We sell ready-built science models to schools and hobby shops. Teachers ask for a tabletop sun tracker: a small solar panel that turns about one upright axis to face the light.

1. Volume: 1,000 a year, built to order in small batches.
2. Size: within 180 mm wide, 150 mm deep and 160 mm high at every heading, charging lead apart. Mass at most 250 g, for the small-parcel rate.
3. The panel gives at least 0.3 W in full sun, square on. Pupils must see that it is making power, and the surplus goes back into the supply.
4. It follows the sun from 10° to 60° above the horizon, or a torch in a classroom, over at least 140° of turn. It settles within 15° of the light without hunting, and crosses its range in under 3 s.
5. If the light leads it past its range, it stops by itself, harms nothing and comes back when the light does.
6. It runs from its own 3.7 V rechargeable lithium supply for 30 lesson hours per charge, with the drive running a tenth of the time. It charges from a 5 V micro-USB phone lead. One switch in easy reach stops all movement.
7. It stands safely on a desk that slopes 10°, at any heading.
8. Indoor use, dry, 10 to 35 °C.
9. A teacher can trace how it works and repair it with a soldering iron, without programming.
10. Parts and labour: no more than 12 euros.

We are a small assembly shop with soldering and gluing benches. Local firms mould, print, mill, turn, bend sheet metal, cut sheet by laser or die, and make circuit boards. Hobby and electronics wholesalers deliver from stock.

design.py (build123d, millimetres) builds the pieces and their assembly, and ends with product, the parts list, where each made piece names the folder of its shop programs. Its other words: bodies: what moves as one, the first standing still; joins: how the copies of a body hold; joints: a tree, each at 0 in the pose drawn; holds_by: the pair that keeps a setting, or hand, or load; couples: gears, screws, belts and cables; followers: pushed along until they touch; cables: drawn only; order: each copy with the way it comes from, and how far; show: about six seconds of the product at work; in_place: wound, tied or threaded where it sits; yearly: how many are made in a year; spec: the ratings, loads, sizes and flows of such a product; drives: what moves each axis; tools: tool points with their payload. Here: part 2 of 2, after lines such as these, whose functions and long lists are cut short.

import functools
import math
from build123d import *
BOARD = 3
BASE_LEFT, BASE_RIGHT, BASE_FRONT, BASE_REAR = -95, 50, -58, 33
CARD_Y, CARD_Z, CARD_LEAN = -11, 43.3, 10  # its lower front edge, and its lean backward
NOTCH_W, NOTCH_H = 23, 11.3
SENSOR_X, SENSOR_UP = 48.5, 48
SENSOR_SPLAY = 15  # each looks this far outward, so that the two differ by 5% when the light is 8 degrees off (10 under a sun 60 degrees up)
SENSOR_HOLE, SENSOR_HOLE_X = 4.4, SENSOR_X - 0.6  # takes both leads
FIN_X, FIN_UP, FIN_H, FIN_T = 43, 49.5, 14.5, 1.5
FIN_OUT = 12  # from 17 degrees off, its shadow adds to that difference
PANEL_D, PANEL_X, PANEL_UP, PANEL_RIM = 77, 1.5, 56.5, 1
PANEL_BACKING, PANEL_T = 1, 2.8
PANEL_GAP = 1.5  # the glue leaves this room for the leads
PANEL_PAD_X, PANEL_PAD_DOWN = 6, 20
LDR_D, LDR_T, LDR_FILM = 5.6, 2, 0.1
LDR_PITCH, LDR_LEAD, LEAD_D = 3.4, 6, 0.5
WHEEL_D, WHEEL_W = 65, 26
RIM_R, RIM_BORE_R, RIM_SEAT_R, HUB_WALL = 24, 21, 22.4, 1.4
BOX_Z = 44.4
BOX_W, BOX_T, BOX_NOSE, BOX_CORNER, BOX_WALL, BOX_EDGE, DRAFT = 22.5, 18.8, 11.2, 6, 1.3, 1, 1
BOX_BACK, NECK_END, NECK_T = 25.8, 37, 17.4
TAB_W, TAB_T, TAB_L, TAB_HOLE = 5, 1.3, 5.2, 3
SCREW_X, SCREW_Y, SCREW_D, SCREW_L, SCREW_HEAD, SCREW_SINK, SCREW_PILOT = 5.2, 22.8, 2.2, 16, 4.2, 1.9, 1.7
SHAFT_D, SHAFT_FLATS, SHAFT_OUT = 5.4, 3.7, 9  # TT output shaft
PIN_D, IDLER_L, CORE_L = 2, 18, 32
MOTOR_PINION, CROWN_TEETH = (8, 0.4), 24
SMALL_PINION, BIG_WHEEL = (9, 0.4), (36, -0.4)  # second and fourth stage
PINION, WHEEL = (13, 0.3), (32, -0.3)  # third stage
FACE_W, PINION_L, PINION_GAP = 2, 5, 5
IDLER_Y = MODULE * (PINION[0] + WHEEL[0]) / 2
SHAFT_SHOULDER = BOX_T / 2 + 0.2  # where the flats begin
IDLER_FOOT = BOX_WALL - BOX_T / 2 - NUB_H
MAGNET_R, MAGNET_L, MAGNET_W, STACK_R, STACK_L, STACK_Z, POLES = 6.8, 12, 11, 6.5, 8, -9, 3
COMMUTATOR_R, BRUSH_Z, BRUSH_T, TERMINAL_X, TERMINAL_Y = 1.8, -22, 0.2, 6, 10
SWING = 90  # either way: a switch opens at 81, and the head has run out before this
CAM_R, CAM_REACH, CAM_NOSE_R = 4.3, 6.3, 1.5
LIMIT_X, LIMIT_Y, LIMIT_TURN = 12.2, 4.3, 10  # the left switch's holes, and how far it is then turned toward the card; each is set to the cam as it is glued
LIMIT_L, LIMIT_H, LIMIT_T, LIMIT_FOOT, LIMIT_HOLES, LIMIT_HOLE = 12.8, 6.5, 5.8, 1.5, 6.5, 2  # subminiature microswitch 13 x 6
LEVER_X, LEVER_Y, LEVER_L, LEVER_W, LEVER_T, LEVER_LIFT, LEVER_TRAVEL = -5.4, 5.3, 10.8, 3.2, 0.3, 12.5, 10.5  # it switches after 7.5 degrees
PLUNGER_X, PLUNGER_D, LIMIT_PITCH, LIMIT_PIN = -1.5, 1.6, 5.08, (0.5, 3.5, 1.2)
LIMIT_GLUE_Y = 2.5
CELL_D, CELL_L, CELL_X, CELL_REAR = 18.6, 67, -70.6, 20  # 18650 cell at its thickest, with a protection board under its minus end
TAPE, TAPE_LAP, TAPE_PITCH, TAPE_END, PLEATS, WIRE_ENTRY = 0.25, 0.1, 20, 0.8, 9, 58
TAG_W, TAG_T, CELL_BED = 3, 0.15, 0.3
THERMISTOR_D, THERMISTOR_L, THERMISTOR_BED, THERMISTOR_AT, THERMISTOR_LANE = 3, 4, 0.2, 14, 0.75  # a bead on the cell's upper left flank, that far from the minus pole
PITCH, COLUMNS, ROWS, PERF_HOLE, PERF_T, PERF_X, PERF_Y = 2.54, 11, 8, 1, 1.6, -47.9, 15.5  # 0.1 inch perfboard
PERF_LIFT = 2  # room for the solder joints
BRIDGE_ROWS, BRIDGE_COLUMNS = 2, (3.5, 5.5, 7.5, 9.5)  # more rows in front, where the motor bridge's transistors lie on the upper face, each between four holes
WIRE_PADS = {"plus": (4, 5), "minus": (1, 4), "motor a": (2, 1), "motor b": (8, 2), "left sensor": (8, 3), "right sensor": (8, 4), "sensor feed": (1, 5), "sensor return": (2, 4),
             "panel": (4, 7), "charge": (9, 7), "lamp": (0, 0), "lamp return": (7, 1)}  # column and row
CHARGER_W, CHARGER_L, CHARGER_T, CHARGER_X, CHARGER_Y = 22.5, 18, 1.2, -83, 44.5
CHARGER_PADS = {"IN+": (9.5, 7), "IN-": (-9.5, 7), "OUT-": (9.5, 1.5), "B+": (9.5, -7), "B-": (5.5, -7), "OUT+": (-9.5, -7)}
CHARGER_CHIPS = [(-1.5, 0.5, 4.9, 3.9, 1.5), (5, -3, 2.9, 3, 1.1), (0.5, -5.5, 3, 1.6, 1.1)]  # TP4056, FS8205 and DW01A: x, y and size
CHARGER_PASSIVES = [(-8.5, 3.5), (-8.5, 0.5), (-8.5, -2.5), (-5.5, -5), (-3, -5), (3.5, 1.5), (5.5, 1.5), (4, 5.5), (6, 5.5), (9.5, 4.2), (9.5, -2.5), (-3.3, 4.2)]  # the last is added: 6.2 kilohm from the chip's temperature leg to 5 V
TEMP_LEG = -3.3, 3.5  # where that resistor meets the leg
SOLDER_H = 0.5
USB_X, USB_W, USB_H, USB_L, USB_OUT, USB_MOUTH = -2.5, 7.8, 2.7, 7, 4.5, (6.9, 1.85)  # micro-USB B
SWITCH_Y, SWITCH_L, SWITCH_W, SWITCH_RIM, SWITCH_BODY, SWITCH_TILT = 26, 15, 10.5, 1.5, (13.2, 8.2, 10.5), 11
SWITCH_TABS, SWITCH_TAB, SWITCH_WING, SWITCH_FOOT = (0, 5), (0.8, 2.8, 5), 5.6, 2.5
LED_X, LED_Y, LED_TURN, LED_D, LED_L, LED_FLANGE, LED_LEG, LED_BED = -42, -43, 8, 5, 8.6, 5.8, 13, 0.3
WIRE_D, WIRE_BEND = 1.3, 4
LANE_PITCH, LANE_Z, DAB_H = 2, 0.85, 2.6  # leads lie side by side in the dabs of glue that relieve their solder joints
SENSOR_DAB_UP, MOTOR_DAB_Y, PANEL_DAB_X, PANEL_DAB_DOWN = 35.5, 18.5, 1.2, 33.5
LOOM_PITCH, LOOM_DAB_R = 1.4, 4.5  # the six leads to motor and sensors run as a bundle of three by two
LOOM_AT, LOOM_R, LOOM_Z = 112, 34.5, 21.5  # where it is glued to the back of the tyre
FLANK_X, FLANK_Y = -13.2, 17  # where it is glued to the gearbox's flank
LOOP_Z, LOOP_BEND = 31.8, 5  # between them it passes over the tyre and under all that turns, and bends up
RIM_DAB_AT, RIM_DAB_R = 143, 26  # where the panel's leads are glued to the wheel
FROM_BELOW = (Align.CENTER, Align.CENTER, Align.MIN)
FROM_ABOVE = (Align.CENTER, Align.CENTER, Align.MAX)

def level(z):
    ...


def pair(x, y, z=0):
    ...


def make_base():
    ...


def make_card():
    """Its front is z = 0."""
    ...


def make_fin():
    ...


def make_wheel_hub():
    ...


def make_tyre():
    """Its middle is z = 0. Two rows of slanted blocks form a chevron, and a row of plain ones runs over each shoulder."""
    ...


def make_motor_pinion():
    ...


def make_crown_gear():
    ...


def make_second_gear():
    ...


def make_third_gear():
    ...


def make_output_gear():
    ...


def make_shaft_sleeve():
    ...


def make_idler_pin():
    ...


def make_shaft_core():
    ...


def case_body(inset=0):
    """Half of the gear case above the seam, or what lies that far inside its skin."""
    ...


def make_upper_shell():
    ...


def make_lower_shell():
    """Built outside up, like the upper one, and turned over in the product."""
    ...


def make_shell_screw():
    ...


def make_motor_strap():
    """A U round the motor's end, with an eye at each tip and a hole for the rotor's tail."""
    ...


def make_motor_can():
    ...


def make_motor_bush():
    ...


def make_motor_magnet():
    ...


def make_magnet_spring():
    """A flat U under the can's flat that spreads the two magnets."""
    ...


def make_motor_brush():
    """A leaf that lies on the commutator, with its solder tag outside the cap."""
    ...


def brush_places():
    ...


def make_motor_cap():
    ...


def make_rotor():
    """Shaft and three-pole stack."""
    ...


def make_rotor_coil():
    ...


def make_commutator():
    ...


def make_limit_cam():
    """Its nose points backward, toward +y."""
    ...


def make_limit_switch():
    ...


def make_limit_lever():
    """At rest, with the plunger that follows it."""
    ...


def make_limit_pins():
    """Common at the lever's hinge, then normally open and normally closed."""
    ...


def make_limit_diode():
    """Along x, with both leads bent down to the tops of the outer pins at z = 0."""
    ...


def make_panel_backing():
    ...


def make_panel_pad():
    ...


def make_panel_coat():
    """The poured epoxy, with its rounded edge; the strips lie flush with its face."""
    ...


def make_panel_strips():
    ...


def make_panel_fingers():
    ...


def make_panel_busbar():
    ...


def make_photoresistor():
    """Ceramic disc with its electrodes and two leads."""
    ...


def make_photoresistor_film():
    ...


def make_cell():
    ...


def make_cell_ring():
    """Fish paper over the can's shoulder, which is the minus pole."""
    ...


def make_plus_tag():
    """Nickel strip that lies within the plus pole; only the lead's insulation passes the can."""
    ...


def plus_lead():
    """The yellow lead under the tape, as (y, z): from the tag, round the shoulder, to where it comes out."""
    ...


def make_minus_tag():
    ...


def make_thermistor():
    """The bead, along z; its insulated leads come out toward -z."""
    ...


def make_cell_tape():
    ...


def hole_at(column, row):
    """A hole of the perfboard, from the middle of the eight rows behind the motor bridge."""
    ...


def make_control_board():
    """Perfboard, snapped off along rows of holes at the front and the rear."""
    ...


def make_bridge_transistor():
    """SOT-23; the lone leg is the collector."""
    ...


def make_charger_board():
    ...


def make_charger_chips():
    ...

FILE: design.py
def make_charger_solder():
    """The six wire pads, the chips' legs and the ends of the small parts."""
    with BuildPart() as solder:
        with Locations(*[(x, y, CHARGER_T) for x, y in CHARGER_PADS.values()]):
            Cone(1.2, 0.7, SOLDER_H, align=FROM_BELOW)
        for x, y, length, width, _ in CHARGER_CHIPS:
            with Locations((x, y, CHARGER_T)):
                legs = round(length / 1.1)
                with GridLocations(length / legs, width + 0.9, legs, 2):
                    Box(0.45, 0.9, 0.5, align=FROM_BELOW)
        with Locations(*[(x, y, CHARGER_T) for x, y in CHARGER_PASSIVES]):
            with GridLocations(0, 1.4, 1, 2):
                Box(0.9, 0.5, 0.55, align=FROM_BELOW)
    return solder.part


def make_charger_socket():
    mouth = CHARGER_L / 2 + USB_OUT
    with BuildPart() as socket:
        with BuildSketch(Plane.XZ.offset(-mouth)) as shell:
            with Locations((USB_X, CHARGER_T + USB_H / 2)):
                Rectangle(USB_W, USB_H)
            chamfer(shell.vertices().group_by(Axis.Y)[0], 0.8)
            fillet(shell.vertices().group_by(Axis.Y)[-1], 0.5)
        extrude(amount=USB_L)
        with BuildSketch(Plane.XZ.offset(-mouth)) as opening:
            with Locations((USB_X, CHARGER_T + USB_H / 2)):
                Rectangle(*USB_MOUTH)
                chamfer(opening.vertices().group_by(Axis.Y)[0], 0.6)
                Rectangle(5, 0.6, mode=Mode.SUBTRACT)  # tongue
        extrude(amount=USB_L - 2, mode=Mode.SUBTRACT)
        with Locations((USB_X, mouth - 2, CHARGER_T + USB_H)):  # windows for the plug's latches
            with GridLocations(4.2, 0, 2, 1):
                Box(1.6, 2, 1.6, mode=Mode.SUBTRACT)
        with Locations((USB_X, mouth - USB_L + 1, CHARGER_T)):  # soldered feet
            Box(USB_W + 1.6, 1.6, 0.9, align=FROM_BELOW)
        with Locations((USB_X, mouth - USB_L, CHARGER_T + USB_H)):  # the shell is folded down in two flaps beside the contacts
            Box(2.4, 2, 2 * USB_H - 1.2, mode=Mode.SUBTRACT)
    return socket.part


def make_switch_housing():
    """The rim's underside is z = 0, the rocker faces +z."""
    length, width, depth = SWITCH_BODY
    with BuildPart() as housing:
        Box(SWITCH_L, SWITCH_W, SWITCH_RIM, align=FROM_BELOW)
        fillet(housing.edges().filter_by(Axis.Z), 0.6)
        chamfer(housing.faces().sort_by(Axis.Z)[-1].edges(), 0.4)
        Box(length, width, depth, align=FROM_ABOVE)
        with BuildSketch(Plane.XZ):  # bowed snap wings, unused here
            with BuildLine():
                root, tip = (length / 2 - 0.1, -0.6), (length / 2 - 0.1, SWITCH_FOOT + 0.6 - depth)
                ThreePointArc(root, (length / 2 + 1, -3.6), tip)
                Line(tip, root)
            make_face()
            with Locations((length / 2 + 0.2, -3.8)):
                Ellipse(0.3, 2, mode=Mode.SUBTRACT)
            mirror(about=Plane.YZ)
        extrude(amount=SWITCH_WING / 2, both=True)
        with Locations((0, 0, -depth)):  # ribs at the foot
            Box(length + 0.8, width, SWITCH_FOOT, align=FROM_BELOW)
        with Locations((0, 0, -4)):  # well for the rocker
            Box(length - 2, width - 1.4, depth, align=FROM_BELOW, mode=Mode.SUBTRACT)
        with Locations(Location((0, 0, 0), (90, 0, 0))):
            Cylinder(0.65, width - 0.5, mode=Mode.SUBTRACT)
        with Locations(*[Location((0, side * width / 2, -0.9), (90, 0, 0)) for side in (-1, 1)]):  # windows that the pivots snap into
            Cylinder(0.8, 0.8, mode=Mode.SUBTRACT)
    return housing.part


def make_switch_tab():
    with BuildPart() as tab:
        Box(*SWITCH_TAB, align=FROM_ABOVE)
        with Locations(Location((0, 0, 1.5 - SWITCH_TAB[2]), (0, 90, 0))):
            Cylinder(0.5, 2, mode=Mode.SUBTRACT)
    return tab.part


def make_switch_rocker():
    """Level, about its pivot."""
    r, width = SWITCH_BODY[0] / 2 - 1.15, SWITCH_BODY[1]
    dip, rise = SWITCH_RIM - 0.5, r * math.tan(math.radians(SWITCH_TILT))
    with BuildPart() as rocker:
        with BuildSketch(Plane.XZ):
            Circle(r)
            Polygon((0, dip), (-r, dip + rise), (-r, -2), (r, -2), (r, dip + rise), align=None, mode=Mode.INTERSECT)
        extrude(amount=width / 2 - 0.85, both=True)
        with Locations(Location((0, 0, 0), (90, 0, 0))):
            Cylinder(0.6, width - 0.6)
    return rocker.part


def make_led():
    with BuildPart() as led:
        Cylinder(LED_FLANGE / 2, 1, align=FROM_BELOW)
        Cylinder(LED_D / 2, LED_L - LED_D / 2, align=FROM_BELOW)
        with Locations((0, 0, LED_L - LED_D / 2)):
            Sphere(LED_D / 2)
        add(make_led_legs(), mode=Mode.SUBTRACT)
    return led.part


def make_led_legs():
    """Both legs, with the post and the cup that carries the chip."""
    with BuildPart() as legs:
        with Locations(*pair(PITCH / 2, 0, 4)):
            Box(LEAD_D, LEAD_D, LED_LEG + 4, align=FROM_ABOVE)
        with Locations((-0.45, 0, 4.5)):
            Box(2.1, 1, 2, align=FROM_ABOVE)
    return legs.part


# ---------------------------------------------------------------- where things stand

HEAD = Location((0, 0, BOX_Z))
FACE = Location((0, CARD_Y, CARD_Z), (90 - CARD_LEAN, 0, 0))
MOTOR = HEAD * Location((0, BOX_BACK, 0), (90, 0, 0))
PANEL = FACE * Location((PANEL_X, PANEL_UP, PANEL_GAP))
CELL = Location((CELL_X, CELL_REAR, BOARD + CELL_BED + CELL_D / 2 + TAPE), (90, 0, 0))
THERMISTOR = CELL * Location((0, 0, THERMISTOR_AT), (0, 0, 45)) * Location((0, CELL_D / 2 + TAPE + TAPE_LAP + THERMISTOR_BED + THERMISTOR_D / 2, 0))
PERF = Location((PERF_X, PERF_Y, BOARD + PERF_LIFT))
CHARGER = Location((CHARGER_X, CHARGER_Y, BOARD))
SWITCH = Location(Plane((BASE_LEFT, SWITCH_Y, BOARD + SWITCH_BODY[1] / 2), x_dir=(0, -1, 0), z_dir=(-1, 0, 0)))
LED = Location((LED_X, LED_Y, BOARD + LED_BED + LED_FLANGE / 2), (0, 0, LED_TURN)) * Location((0, 0, 0), (90, 0, 0))
SENSOR_DAB = FACE * Location((0, SENSOR_DAB_UP, -BOARD), (0, 180, 0))
MOTOR_DAB = HEAD * Location((0, MOTOR_DAB_Y, BOX_T / 2))
PANEL_DAB = PANEL * Location((PANEL_DAB_X, -PANEL_DAB_DOWN, -PANEL_GAP))
RIM_DAB = Rotation(0, 0, RIM_DAB_AT + 90) * Location((0, -RIM_DAB_R, BOARD + WHEEL_W))
TYRE_DAB = Rotation(0, 0, LOOM_AT - 90) * Location((0, LOOM_R, LOOM_Z))
FLANK_DAB = HEAD * Location((FLANK_X, FLANK_Y, 0))
WHEEL_MIDDLE = Location((0, 0, BOARD + WHEEL_W / 2))


def sensor_place(side):
    """On the card, with its outer edge down."""
    return Location((side * SENSOR_X, SENSOR_UP, LDR_D / 2 * math.sin(math.radians(SENSOR_SPLAY))), (0, side * SENSOR_SPLAY, 0))


def limit_place(side):
    """On the gearbox, with its lever toward the cam; the right one lies on its other face."""
    lying = Plane((side * LIMIT_X, LIMIT_Y, BOX_T / 2 + LIMIT_T * (side > 0)), x_dir=(0, -1, 0), z_dir=(0, 0, -side))
    return HEAD * Rotation(0, 0, -side * LIMIT_TURN) * Location(lying)


def diode_place(side):
    return limit_place(side) * Location((0, -LIMIT_FOOT - LIMIT_PIN[1] / 2, LIMIT_T / 2 - side * LIMIT_PIN[2] / 2), (90 + side * 90, 0, 0))


def fin_place(side):
    return Location((side * FIN_X - FIN_T / 2, FIN_UP, FIN_OUT / 2), (0, 90, 0))


# ---------------------------------------------------------------- hot-melt glue, as it sets

def puddle(outline, height):
    """Glue that has run out to an outline on z = 0."""
    with BuildPart() as glue:
        middle = sum((Vector(p) for p in outline), Vector()) / len(outline)
        for size, z in ((1, 0), (0.92, 0.6 * height), (0.7, height)):
            with BuildSketch(level(z)):
                with BuildLine():
                    Spline(*[middle + (Vector(p) - middle) * size for p in outline], periodic=True)
                make_face()
        loft()
    return glue.part


def make_right_sensor_glue():
    """Round one fin and its sensor, on the card's front."""
    outline = [(-3.4, 0), (-3.8, -7), (-2.5, -13), (2, -11), (5, -6), (9.5, -3), (9.8, 2), (6, 4.5), (3, 6), (0, 9.5), (-3.5, 7)]
    with BuildPart() as glue:
        with Locations((FIN_X, SENSOR_UP)):
            add(puddle(outline, LDR_T - 0.3))
        with Locations((FIN_X, FIN_UP)):
            Box(FIN_T, FIN_H, FIN_OUT, mode=Mode.SUBTRACT)
        with Locations(sensor_place(1)):
            Cylinder(LDR_D / 2, 2 * LDR_T, align=FROM_BELOW, mode=Mode.SUBTRACT)
            Cylinder(SENSOR_HOLE / 2, 2 * LDR_T, mode=Mode.SUBTRACT)
    return glue.part


def make_left_sensor_glue():
    with BuildPart() as glue:
        add(make_right_sensor_glue())
        mirror(about=Plane.YZ, mode=Mode.REPLACE)
    return glue.part


def make_panel_glue():
    with BuildPart() as glue:
        Cylinder(6, PANEL_GAP, align=FROM_ABOVE)
    return glue.part


def dab_radius(leads):
    return LANE_PITCH * (leads / 2 + 0.75)


def lead_dab(leads, height):
    """Glue on z = 0, set round that many leads which run along y."""
    with BuildPart() as glue:
        Cylinder(dab_radius(leads), height, align=FROM_BELOW)
        fillet(glue.edges().group_by(Axis.Z)[-1], height / 2)
        with BuildSketch(Plane.XZ):
            with Locations((0, LANE_Z)):
                with GridLocations(LANE_PITCH, 0, leads, 1):
                    Circle(WIRE_D / 2 + 0.05)
        extrude(amount=dab_radius(leads), both=True, mode=Mode.SUBTRACT)
    return glue.part


def make_sensor_lead_glue():
    return lead_dab(4, DAB_H)


def make_motor_lead_glue():
    return lead_dab(2, DAB_H)


def make_panel_lead_glue():
    return lead_dab(2, PANEL_GAP)


def make_rim_glue():
    """On the wheel's rim and the tyre's sidewall."""
    with BuildPart() as glue:
        add(lead_dab(2, DAB_H))
        Cylinder(dab_radius(2), DAB_H / 2, align=FROM_ABOVE)
        with Locations(RIM_DAB.inverse()):
            with Locations(WHEEL_MIDDLE):
                add(make_tyre(), mode=Mode.SUBTRACT)
                Cylinder(RIM_R, WHEEL_W, mode=Mode.SUBTRACT)
    return glue.part


def loom_dab(under, over):
    """Glue from that far under the bundle's middle to that far over it; the bundle runs along x."""
    with BuildPart() as glue:
        with Locations((0, 0, -under)):
            Cylinder(LOOM_DAB_R, under + over, align=FROM_BELOW)
        fillet(glue.edges().group_by(Axis.Z)[-1], 2)
    return glue.part


def loom_lane():
    """The bundle's section: three leads along x, two along y."""
    with BuildSketch() as lane:
        RectangleRounded(3 * LOOM_PITCH + 0.1, 2 * LOOM_PITCH + 0.1, WIRE_D / 2)
    return lane.sketch


def make_tyre_glue():
    """Keyed into the tread at the back of the tyre; the bundle runs along x."""
    with BuildPart() as glue:
        with Locations(Rotation(-90, 0, 0)):
            add(loom_dab(5, 3.4))
        with BuildSketch(Plane.YZ):
            add(loom_lane())
        extrude(amount=LOOM_DAB_R, both=True, mode=Mode.SUBTRACT)
        with Locations(TYRE_DAB.inverse() * WHEEL_MIDDLE):
            add(make_tyre(), mode=Mode.SUBTRACT)
    return glue.solids().sort_by(SortBy.VOLUME)[-1]


def make_flank_glue():
    """On the gearbox's left flank; the bundle runs along z."""
    with BuildPart() as glue:
        with Locations(Rotation(0, -90, 0)):
            add(loom_dab(2.5, 2.8))
        with BuildSketch(Plane.XY.rotated((0, 0, 90))):
            add(loom_lane())
        extrude(amount=LOOM_DAB_R, both=True, mode=Mode.SUBTRACT)
        with Locations((-FLANK_X, -FLANK_Y)):
            add([case_body(), case_body().mirror(Plane.XY)], mode=Mode.SUBTRACT)
    return glue.part


def make_limit_glue():
    """A fillet between the gearbox's right flank and the switch that overhangs it."""
    edge, top = BOX_W / 2 - BOX_EDGE, BOX_T / 2
    with BuildPart() as glue:
        with BuildSketch(Plane.XZ):
            with BuildLine():
                Polyline((edge + 3.5, top), (edge - 0.5, top), (edge - 0.5, top - 4), (edge + 1, top - 4))
                SagittaArc((edge + 1, top - 4), (edge + 3.5, top), -0.6)
            make_face()
        extrude(amount=LIMIT_L / 2 - 1.5, both=True)
        with Locations((0, -LIMIT_GLUE_Y)):
            add(case_body(), mode=Mode.SUBTRACT)
    return glue.part


def dribble():
    """A flat drop on an upright face, which looks toward -y."""
    with BuildPart() as drop:
        with BuildSketch(Plane.XZ.offset(-1.2)):
            Ellipse(3, 2.2)
        extrude(amount=2.4)
        fillet(drop.edges().group_by(Axis.Y)[0], 0.9)
    return drop.part


def make_card_glue():
    """A bead along the top of the gearbox and down both flanks of its upper shell: it fills the notch and braces the card from behind."""
    top = BOX_Z + BOX_T / 2
    with BuildPart() as glue:
        with BuildSketch(Plane.YZ):
            with BuildLine():
                front, back = CARD_Y + 0.9, -SHAFT_D / 2 - 1
                Line((front, top), (back, top))
                ThreePointArc((back, top), (back - 0.6, top + 2.5), (back - 2.5, top + 4))
                Line((back - 2.5, top + 4), (front + 1.7, top + 2.6))
                ThreePointArc((front + 1.7, top + 2.6), (front + 0.4, top + 1.6), (front, top))
            make_face()
        extrude(amount=BOX_W / 2 - BOX_EDGE, both=True)
        with BuildSketch(level(top)):
            with Locations((0, CARD_Y + 0.3)):
                RectangleRounded(BOX_W - 2 * BOX_EDGE, 2 * BOX_NOSE, BOX_CORNER - 1.5, align=(Align.CENTER, Align.MIN))
        extrude(amount=5, mode=Mode.INTERSECT)
        with Locations(FACE):
            with Locations(*[Location(at, (90, 0, 0)) for at in pair(NOTCH_W / 2, NOTCH_H + 2, -BOARD)]):
                Cylinder(BOARD - 0.5, NOTCH_H - 0.5, align=FROM_BELOW)
            add(make_card(), mode=Mode.SUBTRACT)
        with Locations((-3, -BOX_NOSE + 0.5, top - 0.8), (5.5, -BOX_NOSE + 0.7, top - 0.4)):  # it has run down over the nose
            add(dribble())
        with Locations(HEAD):
            add(case_body(), mode=Mode.SUBTRACT)
            with Locations((0, 0, BOX_T / 2)):  # it keeps clear of the cam and the switches
                Cylinder(CAM_R + 1, BOX_T, align=FROM_BELOW, mode=Mode.SUBTRACT)
                Box(2 * BOX_W, 2 * CAM_R + 1, BOX_T, align=FROM_BELOW, mode=Mode.SUBTRACT)
    return glue.part


def make_cell_glue():
    with BuildPart() as glue:
        with BuildSketch():
            SlotOverall(0.7 * CELL_L, 9, rotation=90)
        extrude(amount=1.5)
        with Locations(Location((0, CELL_L / 2, CELL.position.Z - BOARD), (90, 0, 0))):
            add(make_cell_tape(), mode=Mode.SUBTRACT)
            add(make_cell(), mode=Mode.SUBTRACT)
    return glue.part


def make_thermistor_glue():
    """A bed that takes the lower half of the bead and its leads, on the cell's tape, which lies toward -y."""
    tape = CELL_D / 2 + TAPE + TAPE_LAP
    with BuildPart() as glue:
        with Locations(Rotation(-90, 0, 0)):
            add(loom_dab(3.5, 0))
        add(make_thermistor(), mode=Mode.SUBTRACT)
        with BuildSketch():
            SlotOverall(2 * THERMISTOR_LANE + WIRE_D + 0.1, WIRE_D + 0.1)
        extrude(amount=-2 * LOOM_DAB_R, mode=Mode.SUBTRACT)
        with Locations((0, -tape - THERMISTOR_BED - THERMISTOR_D / 2)):
            Cylinder(tape, CELL_L, mode=Mode.SUBTRACT)
    return glue.part


def make_board_glue():
    with BuildPart() as glue:
        with BuildSketch():
            SlotOverall(COLUMNS * PITCH, 1.4)
        extrude(amount=-PERF_LIFT)
    return glue.part


def make_led_glue():
    outline = [(0, -10.5), (4, -8), (4.5, -3), (6.5, 1), (5.5, 6), (3.5, 9), (3, 13), (0, 15), (-3.5, 13), (-4, 9.5), (-6.5, 7.5), (-6, 3), (-4.5, -2), (-4, -8)]
    with BuildPart() as glue:
        add(puddle(outline, LED_BED + LED_FLANGE / 2 - LEAD_D / 2))
        with Locations(Location((0, 0, LED_BED + LED_FLANGE / 2), (90, 0, 0))):
            add(make_led(), mode=Mode.SUBTRACT)
            Cylinder(LED_D / 2, 5, align=FROM_BELOW, mode=Mode.SUBTRACT)
    return glue.part


if __name__ == "__main__":
    fin, screw, magnet, brush, coil, pad, tab = make_fin(), make_shell_screw(), make_motor_magnet(), make_motor_brush(), make_rotor_coil(), make_panel_pad(), make_switch_tab()
    sensor, film, panel_glue, board_glue = make_photoresistor(), make_photoresistor_film(), make_panel_glue(), make_board_glue()
    limit, lever, pins, diode, limit_glue = make_limit_switch(), make_limit_lever(), make_limit_pins(), make_limit_diode(), make_limit_glue()
    transistor = make_bridge_transistor()
    assembly = Compound(children=[
        Location() * make_base(),  # Base-1
        Location((0, 0, BOARD)) * make_wheel_hub(),  # Wheel hub-1
        WHEEL_MIDDLE * make_tyre(),  # Tyre-1
        HEAD * make_output_gear(),  # Output gear-1
        HEAD * Location((0, 0, -CORE_L / 2)) * make_shaft_core(),  # Shaft core-1
        HEAD * make_shaft_sleeve(),  # Shaft sleeve-1
        HEAD * Location((0, IDLER_Y, 0)) * make_third_gear(),  # Third gear-1
        HEAD * Location((0, 0, 0), (0, 0, 180)) * make_second_gear(),  # Second gear-1
        HEAD * Location((0, IDLER_Y, 0)) * make_crown_gear(),  # Crown gear-1
        HEAD * Location((0, IDLER_Y, IDLER_FOOT)) * make_idler_pin(),  # Idler pin-1
        HEAD * Location((0, 0, 0), (0, 180, 0)) * make_lower_shell(),  # Lower shell-1
        HEAD * make_upper_shell(),  # Upper shell-1
        *[HEAD * Location(at, (180, 0, 0)) * screw for at in pair(SCREW_X, SCREW_Y, SCREW_SINK - BOX_T / 2)],  # Shell screw
        HEAD * make_motor_strap(),  # Motor strap-1
        MOTOR * Location((0, 0, PINION_GAP)) * make_motor_pinion(),  # Motor pinion-1
        MOTOR * make_motor_can(),  # Motor can-1
        MOTOR * make_motor_bush(),  # Motor bush-1
        *[MOTOR * place * magnet for place in PolarLocations(0, 2)],  # Motor magnet
        MOTOR * make_magnet_spring(),  # Magnet spring-1
        MOTOR * make_motor_cap(),  # Motor cap-1
        *[MOTOR * place * brush for place in brush_places()],  # Motor brush
        MOTOR * make_rotor(),  # Motor rotor-1
        *[MOTOR * place * coil for place in PolarLocations(0, POLES)],  # Rotor coil
        MOTOR * make_commutator(),  # Commutator-1
        HEAD * Location((0, 0, SHAFT_SHOULDER)) * make_limit_cam(),  # Limit cam-1
        *[limit_place(side) * limit for side in (-1, 1)],  # Limit switch
        *[limit_place(side) * lever for side in (-1, 1)],  # Limit lever
        *[limit_place(side) * pins for side in (-1, 1)],  # Limit pins
        *[diode_place(side) * diode for side in (-1, 1)],  # Limit diode
        *[HEAD * Location((0, LIMIT_GLUE_Y, 0), (0, 0, turn)) * limit_glue for turn in (180, 0)],  # Limit glue
        FACE * make_card(),  # Card-1
        Location() * make_card_glue(),  # Card glue-1
        *[FACE * fin_place(side) * fin for side in (-1, 1)],  # Fin
        *[FACE * sensor_place(side) * sensor for side in (-1, 1)],  # Photoresistor
        *[FACE * sensor_place(side) * film for side in (-1, 1)],  # Photoresistor film
        FACE * make_left_sensor_glue(),  # Left sensor glue-1
        FACE * make_right_sensor_glue(),  # Right sensor glue-1
        *[PANEL * place * panel_glue for place in PolarLocations(PANEL_D / 3, 3, start_angle=90)],  # Panel glue
        PANEL_DAB * make_panel_lead_glue(),  # Panel lead glue-1
        SENSOR_DAB * make_sensor_lead_glue(),  # Sensor lead glue-1
        MOTOR_DAB * make_motor_lead_glue(),  # Motor lead glue-1
        FLANK_DAB * make_flank_glue(),  # Flank glue-1
        TYRE_DAB * make_tyre_glue(),  # Tyre glue-1
        RIM_DAB * make_rim_glue(),  # Rim glue-1
        PANEL * make_panel_backing(),  # Solar panel-1
        *[PANEL * Location(at) * pad for at in pair(PANEL_PAD_X, -PANEL_PAD_DOWN)],  # Panel pad
        PANEL * make_panel_coat(),  # Panel coat-1
        PANEL * make_panel_strips(),  # Panel strips-1
        PANEL * make_panel_fingers(),  # Panel fingers-1
        PANEL * make_panel_busbar(),  # Panel busbar-1
        CELL * make_cell(),  # Cell-1
        CELL * make_cell_ring(),  # Cell ring-1
        CELL * make_plus_tag(),  # Plus tag-1
        CELL * make_minus_tag(),  # Minus tag-1
        CELL * make_cell_tape(),  # Cell tape-1
        THERMISTOR * make_thermistor(),  # Thermistor-1
        THERMISTOR * make_thermistor_glue(),  # Thermistor glue-1
        Location((CELL_X, CELL_REAR - CELL_L / 2, BOARD)) * make_cell_glue(),  # Cell glue-1
        PERF * make_control_board(),  # Control board-1
        *[PERF * Location((*hole_at(column, 0.5 - BRIDGE_ROWS), PERF_T)) * transistor for column in BRIDGE_COLUMNS],  # Bridge transistor
        *[PERF * Location((0, side * ((ROWS + 1) * PITCH / 2 - 0.7), 0)) * board_glue for side in (-1, 1)],  # Board glue
        CHARGER * make_charger_board(),  # Charger board-1
        CHARGER * make_charger_chips(),  # Charger chips-1
        CHARGER * make_charger_solder(),  # Charger pads-1
        CHARGER * make_charger_socket(),  # Charger socket-1
        SWITCH * make_switch_housing(),  # Rocker switch-1
        *[SWITCH * Location((x, 0, -SWITCH_BODY[2])) * tab for x in SWITCH_TABS],  # Switch tab
        SWITCH * Location((0, 0, 0), (0, -SWITCH_TILT, 0)) * make_switch_rocker(),  # Switch rocker-1
        LED * make_led(),  # LED-1
        LED * make_led_legs(),  # LED legs-1
        Location((LED_X, LED_Y, BOARD), (0, 0, LED_TURN)) * make_led_glue(),  # LED glue-1
    ])


# ---------------------------------------------------------------- wiring

def spot(place, *point):
    return tuple(round(v, 2) for v in (place * Location(Vector(*point))).position)


def on_board(name):
    return spot(PERF, *hole_at(*WIRE_PADS[name]), PERF_T)


def on_charger(name):
    return spot(CHARGER, *CHARGER_PADS[name], CHARGER_T + SOLDER_H)


def on_switch(tab):
    return spot(SWITCH, SWITCH_TABS[tab], 0, 0.3 - SWITCH_BODY[2] - SWITCH_TAB[2])


def on_led(side, up=0, along=LED_LEG):
    return spot(LED, side * PITCH / 2, up, -along)


def on_limit(side, pin):
    """The tip of a limit switch's common (-1) or normally closed (1) pin."""
    return spot(limit_place(side), pin * LIMIT_PITCH, -LIMIT_FOOT - LIMIT_PIN[1], LIMIT_T / 2)


def headings(stations):
    """A smooth way through the stations, as an Axis at each. A station is a point, or an Axis if its direction is set."""
    points = [at.position if isinstance(at, Axis) else Vector(at) for at in stations]
    legs = [b - a for a, b in zip(points, points[1:])]
    ways = legs[0], *(a / a.length ** 2 + b / b.length ** 2 for a, b in zip(legs, legs[1:])), legs[-1]
    return [at if isinstance(at, Axis) else Axis(at, way) for at, way in zip(stations, ways)]


def wire(colour, fixed, turning=()):
    """A soldered lead, through its stations on the base and then those on the head."""
    return {"d": WIRE_D, "finish": colour + " plastic",
            "through": [["base" if k < len(fixed) else "head", [round(v, 2) for v in at.position], [round(v, 3) for v in at.direction]] for k, at in enumerate(headings([*fixed, *turning]))]}


def straight(place, middle, way, half):
    """Both ends of a straight run."""
    return [Axis(Vector(middle) + Vector(way) * end, way).located(place) for end in (-half, half)]


def through_dab(place, leads, lane):
    """Straight through a dab of glue; lane is in pitches from its middle."""
    return straight(place, (lane * LANE_PITCH, 0, LANE_Z), (0, 1, 0), dab_radius(leads))


def quarter(place, corner, come, go, r):
    """Start, middle and end of a bend that rounds a square corner."""
    corner, come, go = Vector(corner), Vector(come), Vector(go)
    return [Axis(at, way).located(place) for at, way in ((corner - come * r, come), (corner + (go - come) * r * (1 - math.sqrt(0.5)), come + go), (corner + go * r, go))]


def from_plus_tag():
    """Under the tape."""
    tag, _, _, entry = plus_lead()
    return [spot(CELL, 0, *tag), *quarter(CELL, (0, entry[0], tag[1]), (0, 1, 0), DOWN, WIRE_BEND), Axis((0, *entry), DOWN).located(CELL)]


def in_loom(column, layer):
    """One lead of the bundle, in its column (-1, 0, 1) and layer (-1, 1): its stations on the base, and those on the head."""
    fixed = [(-27, 27.5, 22.5), *straight(TYRE_DAB, (0, 0, 0), (1, 0, 0), LOOM_DAB_R), (1, 38.5, 22.5), (10, 41, 25.5), (16, 35, 29.5), (12, 26, LOOP_Z - 0.3)]
    turning = [*quarter(FLANK_DAB, (0, 0, LOOP_Z - BOX_Z), (-1, 0, 0), UP, LOOP_BEND), *straight(FLANK_DAB, (0, 0, 0), UP, LOOM_DAB_R)]
    lead = []
    for at in headings(fixed + turning):
        if abs(at.direction.Z) < 0.9:
            across = Vector(UP).cross(at.direction).normalized()
        lead.append(Axis(at.position + (across * column + at.direction.cross(across) * layer / 2) * LOOM_PITCH, at.direction))
    return lead[:len(fixed)], lead[len(fixed):]


def loom_wire(colour, start, column, layer, end):
    fixed, turning = in_loom(column, layer)
    return wire(colour, [*start, *fixed], [*turning, *end])


def to_sensor(side, lead):
    """Up the card's back over the axis, then out to the upper (1) or lower (-1) lead of a sensor."""
    lane, back, up = side * (1 - lead / 2), -BOARD - LANE_Z, SENSOR_UP + lead * LDR_PITCH / 2
    return [*through_dab(SENSOR_DAB, 4, -lane), *quarter(FACE, (lane * LANE_PITCH, up, back), (0, 1, 0), (side, 0, 0), WIRE_BEND + 0.2), spot(FACE, side * (SENSOR_X - 14), up, back - 0.2),
            spot(FACE * sensor_place(side), 0, lead * LDR_PITCH / 2, 0.5 - LDR_LEAD)]


def to_motor(side):
    """From a limit switch along the top of the gearbox to a solder tag."""
    top = BOX_Z + BOX_T / 2 + LANE_Z
    return [on_limit(side, -1), (side * 16.5, 9.5, top + 1.5), (side * 11, 11, top + 0.5), *quarter(Location(), (side * LANE_PITCH / 2, 10.6, top), (-side, 0, 0), (0, 1, 0), WIRE_BEND + 0.2),
            *through_dab(MOTOR_DAB, 2, side / 2), (side * 4.5, 30, top), (side * 7.5, 39, top), spot(MOTOR, side * TERMINAL_X, TERMINAL_Y - 0.4, BRUSH_Z)]


def to_panel(side):
    """Up through the gearbox's tab and behind the panel to a pad."""
    x, tab = side * (WIRE_D / 2 + 0.03), -BOX_NOSE - TAB_L / 2
    return [*straight(HEAD, (x, tab, 0), UP, TAB_T + 1), (x + 0.8, -12.9, 53), *through_dab(PANEL_DAB, 2, side / 2), spot(PANEL, side * PANEL_PAD_X, -PANEL_PAD_DOWN - 2, LANE_Z - PANEL_GAP)]


def unit(name, material, finish, grams, **more):
    return {"bought": name, "material": material, "finish": finish, "grams": grams, **more}


def made(folder, material, finish, **more):
    return {"folder": folder, "material": material, "finish": finish, **more}


def glue_bead(where, grams):
    return unit("hot-melt glue, " + where, "EVA", "clear", grams)


GEAR_MOTOR = "yellow TT gear motor with square tab and double shaft, 1:120, 3-6 V, 80 rpm"
TOY_WHEEL = "toy wheel 65 x 26 for TT gear motors"
LIMIT_SWITCH = "subminiature microswitch with lever, 13 x 6, 3 A, PCB"
SOLAR_PANEL = "round epoxy solar panel 5 V 0.4 W, 77 x 2.8"
PHOTORESISTOR = "photoresistor GL5528, 10 to 20 kilohm at 10 lux"  # a pair from one batch
CELL_18650 = "protected lithium cell 18650, 3.7 V 2000 mAh, 18.6 x 67, with solder tags"  # its own board cuts off a short in the leads to the charger
CHARGER_MODULE = "TP4056 charger module, micro-USB, 4.2 V, set to 0.3 A, with DW01A cell protection"  # by a 3.9 kilohm resistor: it sheds 0.5 W at most, and its glue stays under 60 C
ROCKER_SWITCH = "miniature rocker switch KCD11, on-off, 3 A"
LED_5 = "LED 5 mm, clear, white, 3 V 20 mA"
YELLOW = "#e6cc10 plastic"
ROTOR_PARTS = ["Motor rotor-1", "Rotor coil-1", "Rotor coil-2", "Rotor coil-3", "Commutator-1"]
STATOR_PARTS = ["Motor can-1", "Motor bush-1", "Motor magnet-1", "Motor magnet-2", "Magnet spring-1", "Motor cap-1", "Motor brush-1", "Motor brush-2"]
SHAFT_PARTS = ["Output gear-1", "Shaft core-1", "Shaft sleeve-1"]
CASE_PARTS = ["Lower shell-1", "Upper shell-1", "Idler pin-1", "Shell screw-1", "Shell screw-2", "Motor strap-1"]
LIMIT_PARTS = [f"Limit {part}-{k}" for k in (1, 2) for part in ("switch", "pins", "diode", "glue")]
PANEL_PARTS = ["Solar panel-1", "Panel pad-1", "Panel pad-2", "Panel coat-1", "Panel strips-1", "Panel fingers-1", "Panel busbar-1"]
UP, DOWN, OUT_OF_CARD, UP_THE_CARD = [0, 0, 1], [0, 0, -1], list(Plane(FACE).z_dir), list(Plane(FACE).y_dir)

product = {
    "name": "Single-axis solar tracker",
    "yearly": 1000,
    "pieces": {
        "Base": made("base", "card", "#ececf2 plastic"),
        "Card": made("card", "card", "#ececf2 plastic"),
        "Fin": made("fin", "card", "white plastic"),
        "Limit cam": made("limit_cam", "card", "#ececf2 plastic"),
        "Control board": made("control_board", "FR4", "#9a4a1a plastic"),
        "Bridge transistor": unit("transistor SOT-23, two BC817 and two BC807", "epoxy", "black plastic", 0.01),
        "Wheel hub": unit(TOY_WHEEL, "ABS", YELLOW, 9.2),
        "Tyre": unit(TOY_WHEEL, "rubber NR", "black rubber", 15.3),
        "Lower shell": unit(GEAR_MOTOR, "ABS", YELLOW, 3.1),
        "Upper shell": unit(GEAR_MOTOR, "ABS", YELLOW, 3.3),
        "Motor pinion": unit(GEAR_MOTOR, "acetal (POM)", "white plastic", 0.1),
        "Crown gear": unit(GEAR_MOTOR, "PA6", "white plastic", 0.3),
        "Second gear": unit(GEAR_MOTOR, "acetal (POM)", "white plastic", 0.9),
        "Third gear": unit(GEAR_MOTOR, "PA6", "white plastic", 0.5),
        "Output gear": unit(GEAR_MOTOR, "acetal (POM)", "white plastic", 0.9),
        "Shaft sleeve": unit(GEAR_MOTOR, "acetal (POM)", "white plastic", 0.4),
        "Motor strap": unit(GEAR_MOTOR, "PET", "clear", 0.3, flexible=True),
        "Idler pin": unit(GEAR_MOTOR, "steel", "steel", 0.4),
        "Shaft core": unit(GEAR_MOTOR, "steel", "nickel", 0.8),
        "Shell screw": unit(GEAR_MOTOR, "steel", "zinc steel", 0.6, threads=[{"male": True, "d": SCREW_D, "pitch": -0.8, "from": [0, 0, 0], "to": [0, 0, -SCREW_L]}]),
        "Motor can": unit(GEAR_MOTOR, "steel", "zinc steel", 5.6),
        "Motor bush": unit(GEAR_MOTOR, "sintered bronze", "bronze", 0.2),
        "Motor magnet": unit(GEAR_MOTOR, "ferrite", "dark grey paint", 1.9),
        "Magnet spring": unit(GEAR_MOTOR, "spring steel", "steel", 0.1),
        "Motor cap": unit(GEAR_MOTOR, "nylon", "#e8e4d4 plastic", 0.9),
        "Motor brush": unit(GEAR_MOTOR, "phosphor bronze", "copper", 0.05),
        "Motor rotor": unit(GEAR_MOTOR, "steel", "steel", 4.6),
        "Rotor coil": unit(GEAR_MOTOR, "copper", "copper", 0.55),
        "Commutator": unit(GEAR_MOTOR, "copper", "copper", 0.2),
        "Limit switch": unit(LIMIT_SWITCH, "pbt", "black plastic", 0.45),
        "Limit lever": unit(LIMIT_SWITCH, "stainless steel 301", "stainless steel", 0.1),
        "Limit pins": unit(LIMIT_SWITCH, "brass", "silver-plated", 0.07),
        "Limit diode": unit("Schottky diode 1N5817, 1 A", "tinned copper", "black plastic", 0.2),
        "Solar panel": unit(SOLAR_PANEL, "fibreglass and epoxy", "black plastic", 8.8),
        "Panel pad": unit(SOLAR_PANEL, "tinned copper", "tinned", 0.03),
        "Panel coat": unit(SOLAR_PANEL, "epoxy", "#050506 paint", 8.6),
        "Panel strips": unit(SOLAR_PANEL, "silicon", "#080c2c paint", 1),
        "Panel fingers": unit(SOLAR_PANEL, "silver", "#3a4678 paint", 0.1),
        "Panel busbar": unit(SOLAR_PANEL, "tinned copper", "#a87c20 paint", 0.1),
        "Photoresistor": unit(PHOTORESISTOR, "ceramic", "#8f8888 paint", 0.2),
        "Photoresistor film": unit(PHOTORESISTOR, "cadmium sulphide", "#5a1c18 paint", 0.01),
        "Cell": unit(CELL_18650, "steel", "#b27ad0 plastic", 44),
        "Cell ring": unit(CELL_18650, "fish paper", "#4a7a62 paint", 0.06),
        "Plus tag": unit(CELL_18650, "nickel", "nickel", 0.02),
        "Minus tag": unit(CELL_18650, "nickel", "nickel", 0.03),
        "Cell tape": unit("PVC insulating tape, 19 wide", "PVC", "black plastic", 2),
        "Thermistor": unit("NTC thermistor 10 kilohm, B 3950, epoxy bead with insulated leads", "epoxy", "black plastic", 0.05),
        "Thermistor glue": glue_bead("bed under the thermistor, on the cell", 0.08),
        "Charger board": unit(CHARGER_MODULE, "FR4", "#104a8c paint", 1),
        "Charger chips": unit(CHARGER_MODULE, "epoxy", "black plastic", 0.15),
        "Charger pads": unit(CHARGER_MODULE, "solder", "tinned", 0.15),
        "Charger socket": unit(CHARGER_MODULE, "steel", "nickel", 0.3),
        "Rocker switch": unit(ROCKER_SWITCH, "pa66", "black plastic", 1.2),
        "Switch tab": unit(ROCKER_SWITCH, "brass", "tinned", 0.1),
        "Switch rocker": unit(ROCKER_SWITCH, "pa66", "black plastic", 0.5),
        "LED": unit(LED_5, "epoxy", "clear", 0.2),
        "LED legs": unit(LED_5, "tinned steel", "tinned", 0.1),
        "Card glue": glue_bead("bead on the gearbox", 0.2),
        "Left sensor glue": glue_bead("round the left fin", 0.2),
        "Right sensor glue": glue_bead("round the right fin", 0.2),
        "Panel glue": glue_bead("dab behind the panel", 0.15),
        "Panel lead glue": glue_bead("dab round the panel's leads", 0.04),
        "Sensor lead glue": glue_bead("dab round the sensors' leads", 0.15),
        "Motor lead glue": glue_bead("dab round the motor's leads", 0.07),
        "Flank glue": glue_bead("dab round the bundle, on the gearbox", 0.15),
        "Tyre glue": glue_bead("dab round the bundle, on the tyre", 0.25),
        "Rim glue": glue_bead("dab round the panel's leads, on the wheel", 0.08),
        "Limit glue": glue_bead("fillet beside the gearbox", 0.07),
        "Cell glue": glue_bead("bed under the cell", 0.2),
        "Board glue": glue_bead("bead under the board", 0.1),
        "LED glue": glue_bead("bed round the lamp", 0.4),
    },
    "bodies": {
        "base": ["Base-1", "Wheel hub-1", "Tyre-1", *SHAFT_PARTS, "Limit cam-1"],
        "head": [*CASE_PARTS, *STATOR_PARTS, *LIMIT_PARTS, "Card-1", "Card glue-1", "Fin-1", "Fin-2",
                 "Photoresistor-1", "Photoresistor-2", "Photoresistor film-1", "Photoresistor film-2", "Left sensor glue-1", "Right sensor glue-1",
                 "Panel glue-1", "Panel glue-2", "Panel glue-3", "Panel lead glue-1", "Sensor lead glue-1", "Motor lead glue-1", "Flank glue-1", *PANEL_PARTS],
        "third gear": ["Third gear-1"],
        "second gear": ["Second gear-1"],
        "crown gear": ["Crown gear-1"],
        "rotor": [*ROTOR_PARTS, "Motor pinion-1"],
        "rocker": ["Switch rocker-1"],
        "left lever": ["Limit lever-1"],
        "right lever": ["Limit lever-2"],
    },

    "joins": [
        # Wheel, charger and switch lie on a film of hot glue that isn't drawn
        ["Wheel hub-1", "Base-1", "glue"], ["Tyre-1", "Wheel hub-1", "press"], ["Output gear-1", "Wheel hub-1", "press"], ["Shaft core-1", "Output gear-1", "press"], ["Shaft sleeve-1", "Shaft core-1", "press"],
        ["Motor pinion-1", "Motor rotor-1", "press"],
        # The strap's eyes are drawn over hooks and held there by its own pull
        ["Motor strap-1", "Upper shell-1", "snap"], ["Motor strap-1", "Lower shell-1", "snap"],
        ["Limit cam-1", "Shaft sleeve-1", "press"],
        *[[f"Limit glue-{k}", other, "glue"] for k in (1, 2) for other in ("Upper shell-1", f"Limit switch-{k}")], *[[f"Limit diode-{k}", f"Limit pins-{k}", "solder"] for k in (1, 2)],
        ["Flank glue-1", "Upper shell-1", "glue"], ["Tyre glue-1", "Tyre-1", "glue"], ["Rim glue-1", "Tyre-1", "glue"],
        ["Card glue-1", "Upper shell-1", "glue"], ["Card-1", "Card glue-1", "glue"],
        ["Fin-1", "Left sensor glue-1", "glue"], ["Photoresistor-1", "Left sensor glue-1", "glue"], ["Left sensor glue-1", "Card-1", "glue"],
        ["Fin-2", "Right sensor glue-1", "glue"], ["Photoresistor-2", "Right sensor glue-1", "glue"], ["Right sensor glue-1", "Card-1", "glue"],
        *[[f"Panel glue-{k}", other, "glue"] for k in (1, 2, 3) for other in ("Card-1", "Solar panel-1")],
        ["Panel lead glue-1", "Card-1", "glue"], ["Sensor lead glue-1", "Card-1", "glue"], ["Motor lead glue-1", "Upper shell-1", "glue"],
        *[["Panel coat-1", other, "glue"] for other in ("Solar panel-1", "Panel strips-1", "Panel fingers-1", "Panel busbar-1")],
        ["Cell tape-1", "Cell-1", "glue"], ["Cell tape-1", "Cell glue-1", "glue"], ["Cell glue-1", "Base-1", "glue"],
        ["Thermistor-1", "Thermistor glue-1", "glue"], ["Thermistor glue-1", "Cell tape-1", "glue"],
        *[[f"Board glue-{k}", other, "glue"] for k in (1, 2) for other in ("Base-1", "Control board-1")],
        *[[f"Bridge transistor-{k}", "Control board-1", "solder"] for k in (1, 2, 3, 4)],
        *[["Charger board-1", other, "solder"] for other in ("Charger chips-1", "Charger pads-1", "Charger socket-1")],
        ["Charger board-1", "Base-1", "glue"], ["Rocker switch-1", "Base-1", "glue"], ["LED-1", "LED glue-1", "glue"], ["LED glue-1", "Base-1", "glue"],
    ],
    "joints": [
        # At each end of its range a limit switch cuts the motor; the diode across the switch, with its cathode on the normally closed pin, lets it turn back
        {"name": "azimuth", "type": "hinge", "on": "base", "moves": "head", "at": [0, 0, BOX_Z], "axis": UP, "range": [-SWING, SWING]},
        {"name": "third gear", "type": "hinge", "on": "head", "moves": "third gear", "at": [0, IDLER_Y, BOX_Z], "axis": UP},
        {"name": "second gear", "type": "hinge", "on": "head", "moves": "second gear", "at": [0, 0, BOX_Z], "axis": UP},
        {"name": "crown gear", "type": "hinge", "on": "head", "moves": "crown gear", "at": [0, IDLER_Y, BOX_Z], "axis": UP},
        {"name": "rotor", "type": "hinge", "on": "head", "moves": "rotor", "at": [0, BOX_BACK, BOX_Z], "axis": [0, 1, 0]},
        {"name": "switch", "type": "hinge", "on": "base", "moves": "rocker", "at": spot(SWITCH, 0, 0, 0), "axis": list(Plane(SWITCH).y_dir), "range": [0, 2 * SWITCH_TILT],
         "holds_by": ["Rocker switch-1", "Switch rocker-1"]},
        *[{"name": name, "type": "hinge", "on": "head", "moves": name, "at": spot(limit_place(side), LEVER_X, LEVER_Y, LIMIT_T / 2), "axis": [0, 0, side], "range": [0, LEVER_TRAVEL]}
          for name, side in (("left lever", -1), ("right lever", 1))],
    ],
    "followers": [{"joint": name, "between": [f"Limit lever-{k}", "Limit cam-1"], "toward": -1} for k, name in enumerate(("left lever", "right lever"), 1)],
    "couples": [
        {"follows": "third gear", "drive": "azimuth", "ratio": BIG_WHEEL[0] / SMALL_PINION[0], "between": ["Third gear-1", "Output gear-1"]},
        {"follows": "second gear", "drive": "third gear", "ratio": -WHEEL[0] / PINION[0], "between": ["Second gear-1", "Third gear-1"]},
        {"follows": "crown gear", "drive": "second gear", "ratio": -BIG_WHEEL[0] / SMALL_PINION[0], "between": ["Crown gear-1", "Second gear-1"]},
        {"follows": "rotor", "drive": "crown gear", "ratio": -CROWN_TEETH / MOTOR_PINION[0], "between": ["Motor pinion-1", "Crown gear-1"]},
    ],
    # The bridge leaves the motor 2.1 V of the cell's 3.7: 20 rpm on 0.14 A, and 0.04 N m stalled on 0.35 A. The head stops within 6 degrees, inside the window of 16
    "drives": [{"joint": "azimuth", "by": ["Motor can-1", "Motor rotor-1"], "rated": 0.01, "peak": 0.04, "speed": 120, "brake": False}],
    "tools": [{"on": "Solar panel-1", "at": spot(PANEL, 0, 0, PANEL_T), "payload_kg": 0}],  # it carries nothing but its panel
    # Rails
    #   3.7 V, 0.4 A at most: cell > yellow and black > charger's protection > green > rocker switch > red > board; return by lilac. The switch is the stop.
    #   5 V, 80 mA: panel > green > board > 220 ohm > green > LED > white > panel; and board > Schottky diode > red > charger's input.
    #   5 V, 0.3 A: micro-USB > charger > cell, 4.2 V.
    # Thermistor: 5 V > 6.2 kilohm > the TP4056's leg 1, lifted off its pad > white > thermistor > black > charger's minus. It charges from about 6 to 41 C.
    # Motor: bridge of BC817 and BC807 (0.5 A, 1 A peak) > purple and white > a limit switch in each lead > motor. No brake, encoder or fan.
    # Sensors: in series from the board's 220 ohm feed (orange) to minus (orange-red), 16 mA and 6 mW each in full sun; their middle (crimson, white) goes to pin 6 of the MCP6002 and through 4.7 kilohm to pin 3.
    # Both comparators have hysteresis, so the motor takes no current between its steps.
    # What is fixed stays under all that turns. The bundle's loop from the tyre to the gearbox is 70 long or more, and the swing needs 62; the panel's leads loop in the wheel.
    "cables": [
        # Cell, charger and switch
        wire("#f0c010", [*from_plus_tag(), (-70, -30, 23.5), (-69, -19, 23.5), (-68, -3.5, 23), (-70, 10.5, 23.5), (-69, 19, 23), (-66.5, 25, 18.5), (-66.5, 30, 12), (-70.5, 35, 7), on_charger("B+")]),
        wire("black", [spot(CELL, 0, 0, -TAG_T), (-72, 24, 12), (-74, 29, 10), (-76, 34, 7), on_charger("B-")]),
        wire("white", [*straight(THERMISTOR, (THERMISTOR_LANE, 0, -THERMISTOR_L / 2 - 1.5), DOWN, 1.5), (-80, 20, 19.5), (-82.5, 31, 16), (-85, 39, 13), (-86.5, 45, 10.5), (-86.6, 47.8, 7.8), spot(CHARGER, *TEMP_LEG, CHARGER_T + 0.55)]),
        wire("black", [*straight(THERMISTOR, (-THERMISTOR_LANE, 0, -THERMISTOR_L / 2 - 1.5), DOWN, 1.5), (-82, 20, 18), (-86, 31, 15), (-90.5, 42, 10), (-92.3, 49.5, 7.2), on_charger("IN-")]),
        wire("#4a9a30", [on_charger("OUT+"), (-89.5, 36.5, 6), (-84, 33.5, 7.5), (-81, 29.5, 7.5), on_switch(0)]),
        wire("#c01820", [on_switch(1), (-76.5, 23, 7), (-69.5, 26, 8), (-62, 26.5, 10.5), (-53.5, 22, 12), on_board("plus")]),
        wire("#9a70d0", [on_charger("OUT-"), (-71, 43, 6.5), (-65, 34.5, 11.5), (-61, 26.5, 12.5), (-59, 20.5, 10), on_board("minus")]),
        wire("#c01820", [on_board("charge"), (-40.5, 26.5, 7.5), (-45, 30, 8), (-56, 38.5, 6.5), (-65.5, 46, 5.5), (-70.5, 49.5, 5), on_charger("IN+")]),
        # Lamp and panel
        wire("#18b050", [on_board("lamp"), (-59, 3.5, 7.5), (-55, -4, 9.5), (-49.5, -12.5, 10), (-44.5, -23, 8), on_led(1, (LEAD_D + WIRE_D) / 2), on_led(1, LEAD_D / 2, LED_LEG / 2)]),
        wire("white", [on_board("lamp return"), (-45.5, 7.5, 9), (-48, -1.5, 10), (-48, -8.5, 8), (-46.5, -21, 5), on_led(-1)]),
        wire("#18b050", [on_board("panel"), (-48.5, 23.5, 11), (-46, 23, 18.5), (-36.5, 22, 23.5), *through_dab(RIM_DAB, 2, -0.5), (-14, 10, 28.5), (-15, -2, 25), (-10.5, -10, 23), (-7, -13, 21), (-1, -16.5, 22), (2.5, -17, 26.5)], [(1.5, -15, 35.5), *to_panel(-1)]),
        wire("white", [on_led(-1), (-47.5, -21.5, 6.5), (-48.5, -10, 9), (-48, 0, 12.5), (-43, 13, 18.5), (-35.5, 19, 24), (-30, 19.5, 28), *through_dab(RIM_DAB, 2, 0.5), (-14.5, 7, 29), (-12.5, -1, 26.5), (-9, -9.5, 25), (-4, -17, 22.5), (3, -18.5, 20.5), (9, -16.5, 23), (9, -13.5, 30)], [(3.5, -13.5, 36), *to_panel(1)]),
        # To the limit switches and the sensors
        loom_wire("#7a3fb0", [on_board("motor a"), (-57, 9, 9), (-55, 11.5, 17.5), (-51, 20.5, 22.5), (-45, 28, 23.5), (-37.5, 30.5, 23)], 1, -1, [(-15.5, 14, 54.5), (-19.5, 6, 58), (-18.5, 0, 57.5), on_limit(-1, 1)]),
        loom_wire("white", [on_board("motor b"), (-39, 13, 7.5), (-35, 20.5, 7.5), (-38, 27.5, 11), (-35.5, 29, 23)], 1, 1, [(-9.5, 15, 56.5), (0, 15.5, 60), (12, 15, 57), (18.5, 9, 54.5), (18.5, 0.5, 55.5), on_limit(1, 1)]),
        loom_wire("#f05010", [on_board("sensor feed"), (-57.5, 21, 12), (-54, 22.5, 16), (-50, 24.5, 19), (-43, 26.5, 21), (-34.5, 27, 22)], 0, -1, [(-14, 15, 56), (-10.5, 8, 61), (-5, 0, 65.5), *to_sensor(-1, -1)]),
        loom_wire("#b01840", [on_board("left sensor"), (-44, 17, 9), (-47.5, 18, 11), (-50, 18.5, 14), (-49, 20.5, 19.5), (-42.5, 22.5, 23), (-34.5, 24, 23.5)], -1, -1, [(-12.5, 16, 57.5), (-8, 8.5, 62.5), (-3.5, 0, 65.5), *to_sensor(-1, 1)]),
        loom_wire("white", [on_board("right sensor"), (-42, 17.5, 12), (-41, 22, 19.5), (-34.5, 26.5, 23.5)], 0, 1, [(-11.5, 15.5, 56.5), (-6, 7.5, 62), (0, -1, 67), *to_sensor(1, 1)]),
        loom_wire("#e03018", [on_board("sensor return"), (-54, 18, 14), (-50, 22, 18.5), (-43.5, 25, 21.5), (-37, 25, 25)], -1, 1, [(-10.5, 16.5, 57.5), (-4.5, 9.5, 63), (0.5, 1, 65), *to_sensor(1, -1)]),
        # From the limit switches to the motor
        wire("#7a3fb0", [], to_motor(-1)),
        wire("white", [], to_motor(1)),
    ],
    # The leads are soldered to the board before it is glued down, and the cell comes last.
    "order": [
        {"put": ["Base-1"]},
        {"put": ["Wheel hub-1", "Tyre-1"], "from": UP, "travel": 20},
        {"put": ["Board glue-1", "Board glue-2", "Cell glue-1", "LED glue-1"], "from": UP, "travel": 35},
        {"group": "control", "steps": [{"put": ["Control board-1"]}, {"put": [f"Bridge transistor-{k}" for k in (1, 2, 3, 4)], "from": UP, "travel": 10}]},
        {"put": ["@control"], "from": UP, "travel": 40},
        {"put": ["Charger board-1", "Charger chips-1", "Charger pads-1", "Charger socket-1"], "from": UP, "travel": 20},
        {"put": ["Rocker switch-1", "Switch tab-1", "Switch tab-2", "Switch rocker-1"], "from": UP, "travel": 20},
        {"put": ["LED-1", "LED legs-1"], "from": UP, "travel": 20},
        {"put": [*CASE_PARTS, *SHAFT_PARTS, "Third gear-1", "Second gear-1", "Crown gear-1", "Motor pinion-1", *STATOR_PARTS, *ROTOR_PARTS], "from": UP, "travel": 20},
        {"put": ["Limit cam-1"], "from": UP, "travel": 15},
        {"put": ["Card glue-1", "Motor lead glue-1"], "from": UP, "travel": 20},
        {"put": ["Limit glue-1", "Flank glue-1"], "from": [-1, 0, 0], "travel": 10},
        {"put": ["Limit glue-2"], "from": [1, 0, 0], "travel": 10},
        # Each limit switch is set in its soft glue: with the head turned to 81 degrees, it is slid toward the cam until it clicks, and held there.
        # It must then open between 78 and 84 degrees, or is warmed and set again
        *[{"put": [f"Limit {part}-{k}" for part in ("switch", "lever", "pins")], "from": UP, "travel": 15} for k in (1, 2)],
        {"put": ["Limit diode-1", "Limit diode-2"], "from": UP, "travel": 10},
        {"group": "face", "steps": [
            {"put": ["Card-1"]},
            {"put": ["Left sensor glue-1", "Right sensor glue-1"], "from": OUT_OF_CARD, "travel": 10},
            {"put": ["Fin-1", "Fin-2"], "from": OUT_OF_CARD, "travel": 20},
            *[{"put": [f"Photoresistor-{k}", f"Photoresistor film-{k}"], "from": list(Plane(FACE * sensor_place(side)).z_dir), "travel": 20} for k, side in ((1, -1), (2, 1))],
            {"put": ["Panel glue-1", "Panel glue-2", "Panel glue-3", "Panel lead glue-1"], "from": OUT_OF_CARD, "travel": 10},
            {"put": PANEL_PARTS, "from": OUT_OF_CARD, "travel": 20}]},
        {"put": ["@face"], "from": UP_THE_CARD, "travel": 30},
        {"put": ["Sensor lead glue-1"], "from": [-v for v in OUT_OF_CARD], "travel": 10},
        {"put": ["Rim glue-1"], "from": UP, "travel": 5},
        {"put": ["Tyre glue-1"], "from": list(Plane(TYRE_DAB).y_dir), "travel": 10},
        {"group": "battery", "steps": [{"put": ["Cell-1", "Cell ring-1", "Plus tag-1", "Minus tag-1"]}, {"put": ["Cell tape-1"], "in_place": "wound"},
                                         *[{"put": [name], "from": list(Plane(THERMISTOR).y_dir), "travel": 10} for name in ("Thermistor glue-1", "Thermistor-1")]]},
        {"put": ["@battery"], "path": [[0, 0, 5], [0, -80, 0]]},
    ],
    "show": [
        {"light": True, "seconds": 0.3},
        {"move": {"switch": 2 * SWITCH_TILT}, "seconds": 0.4},
        {"move": {"azimuth": -84}, "seconds": 1.1},
        *[{"move": {"azimuth": sun}, "seconds": 0.3} for sun in range(-70, 85, 14)],
        {"move": {"azimuth": 0}, "seconds": 1.1},
    ],
    "spec": {"grams": 185, "volts": 3.7},
}
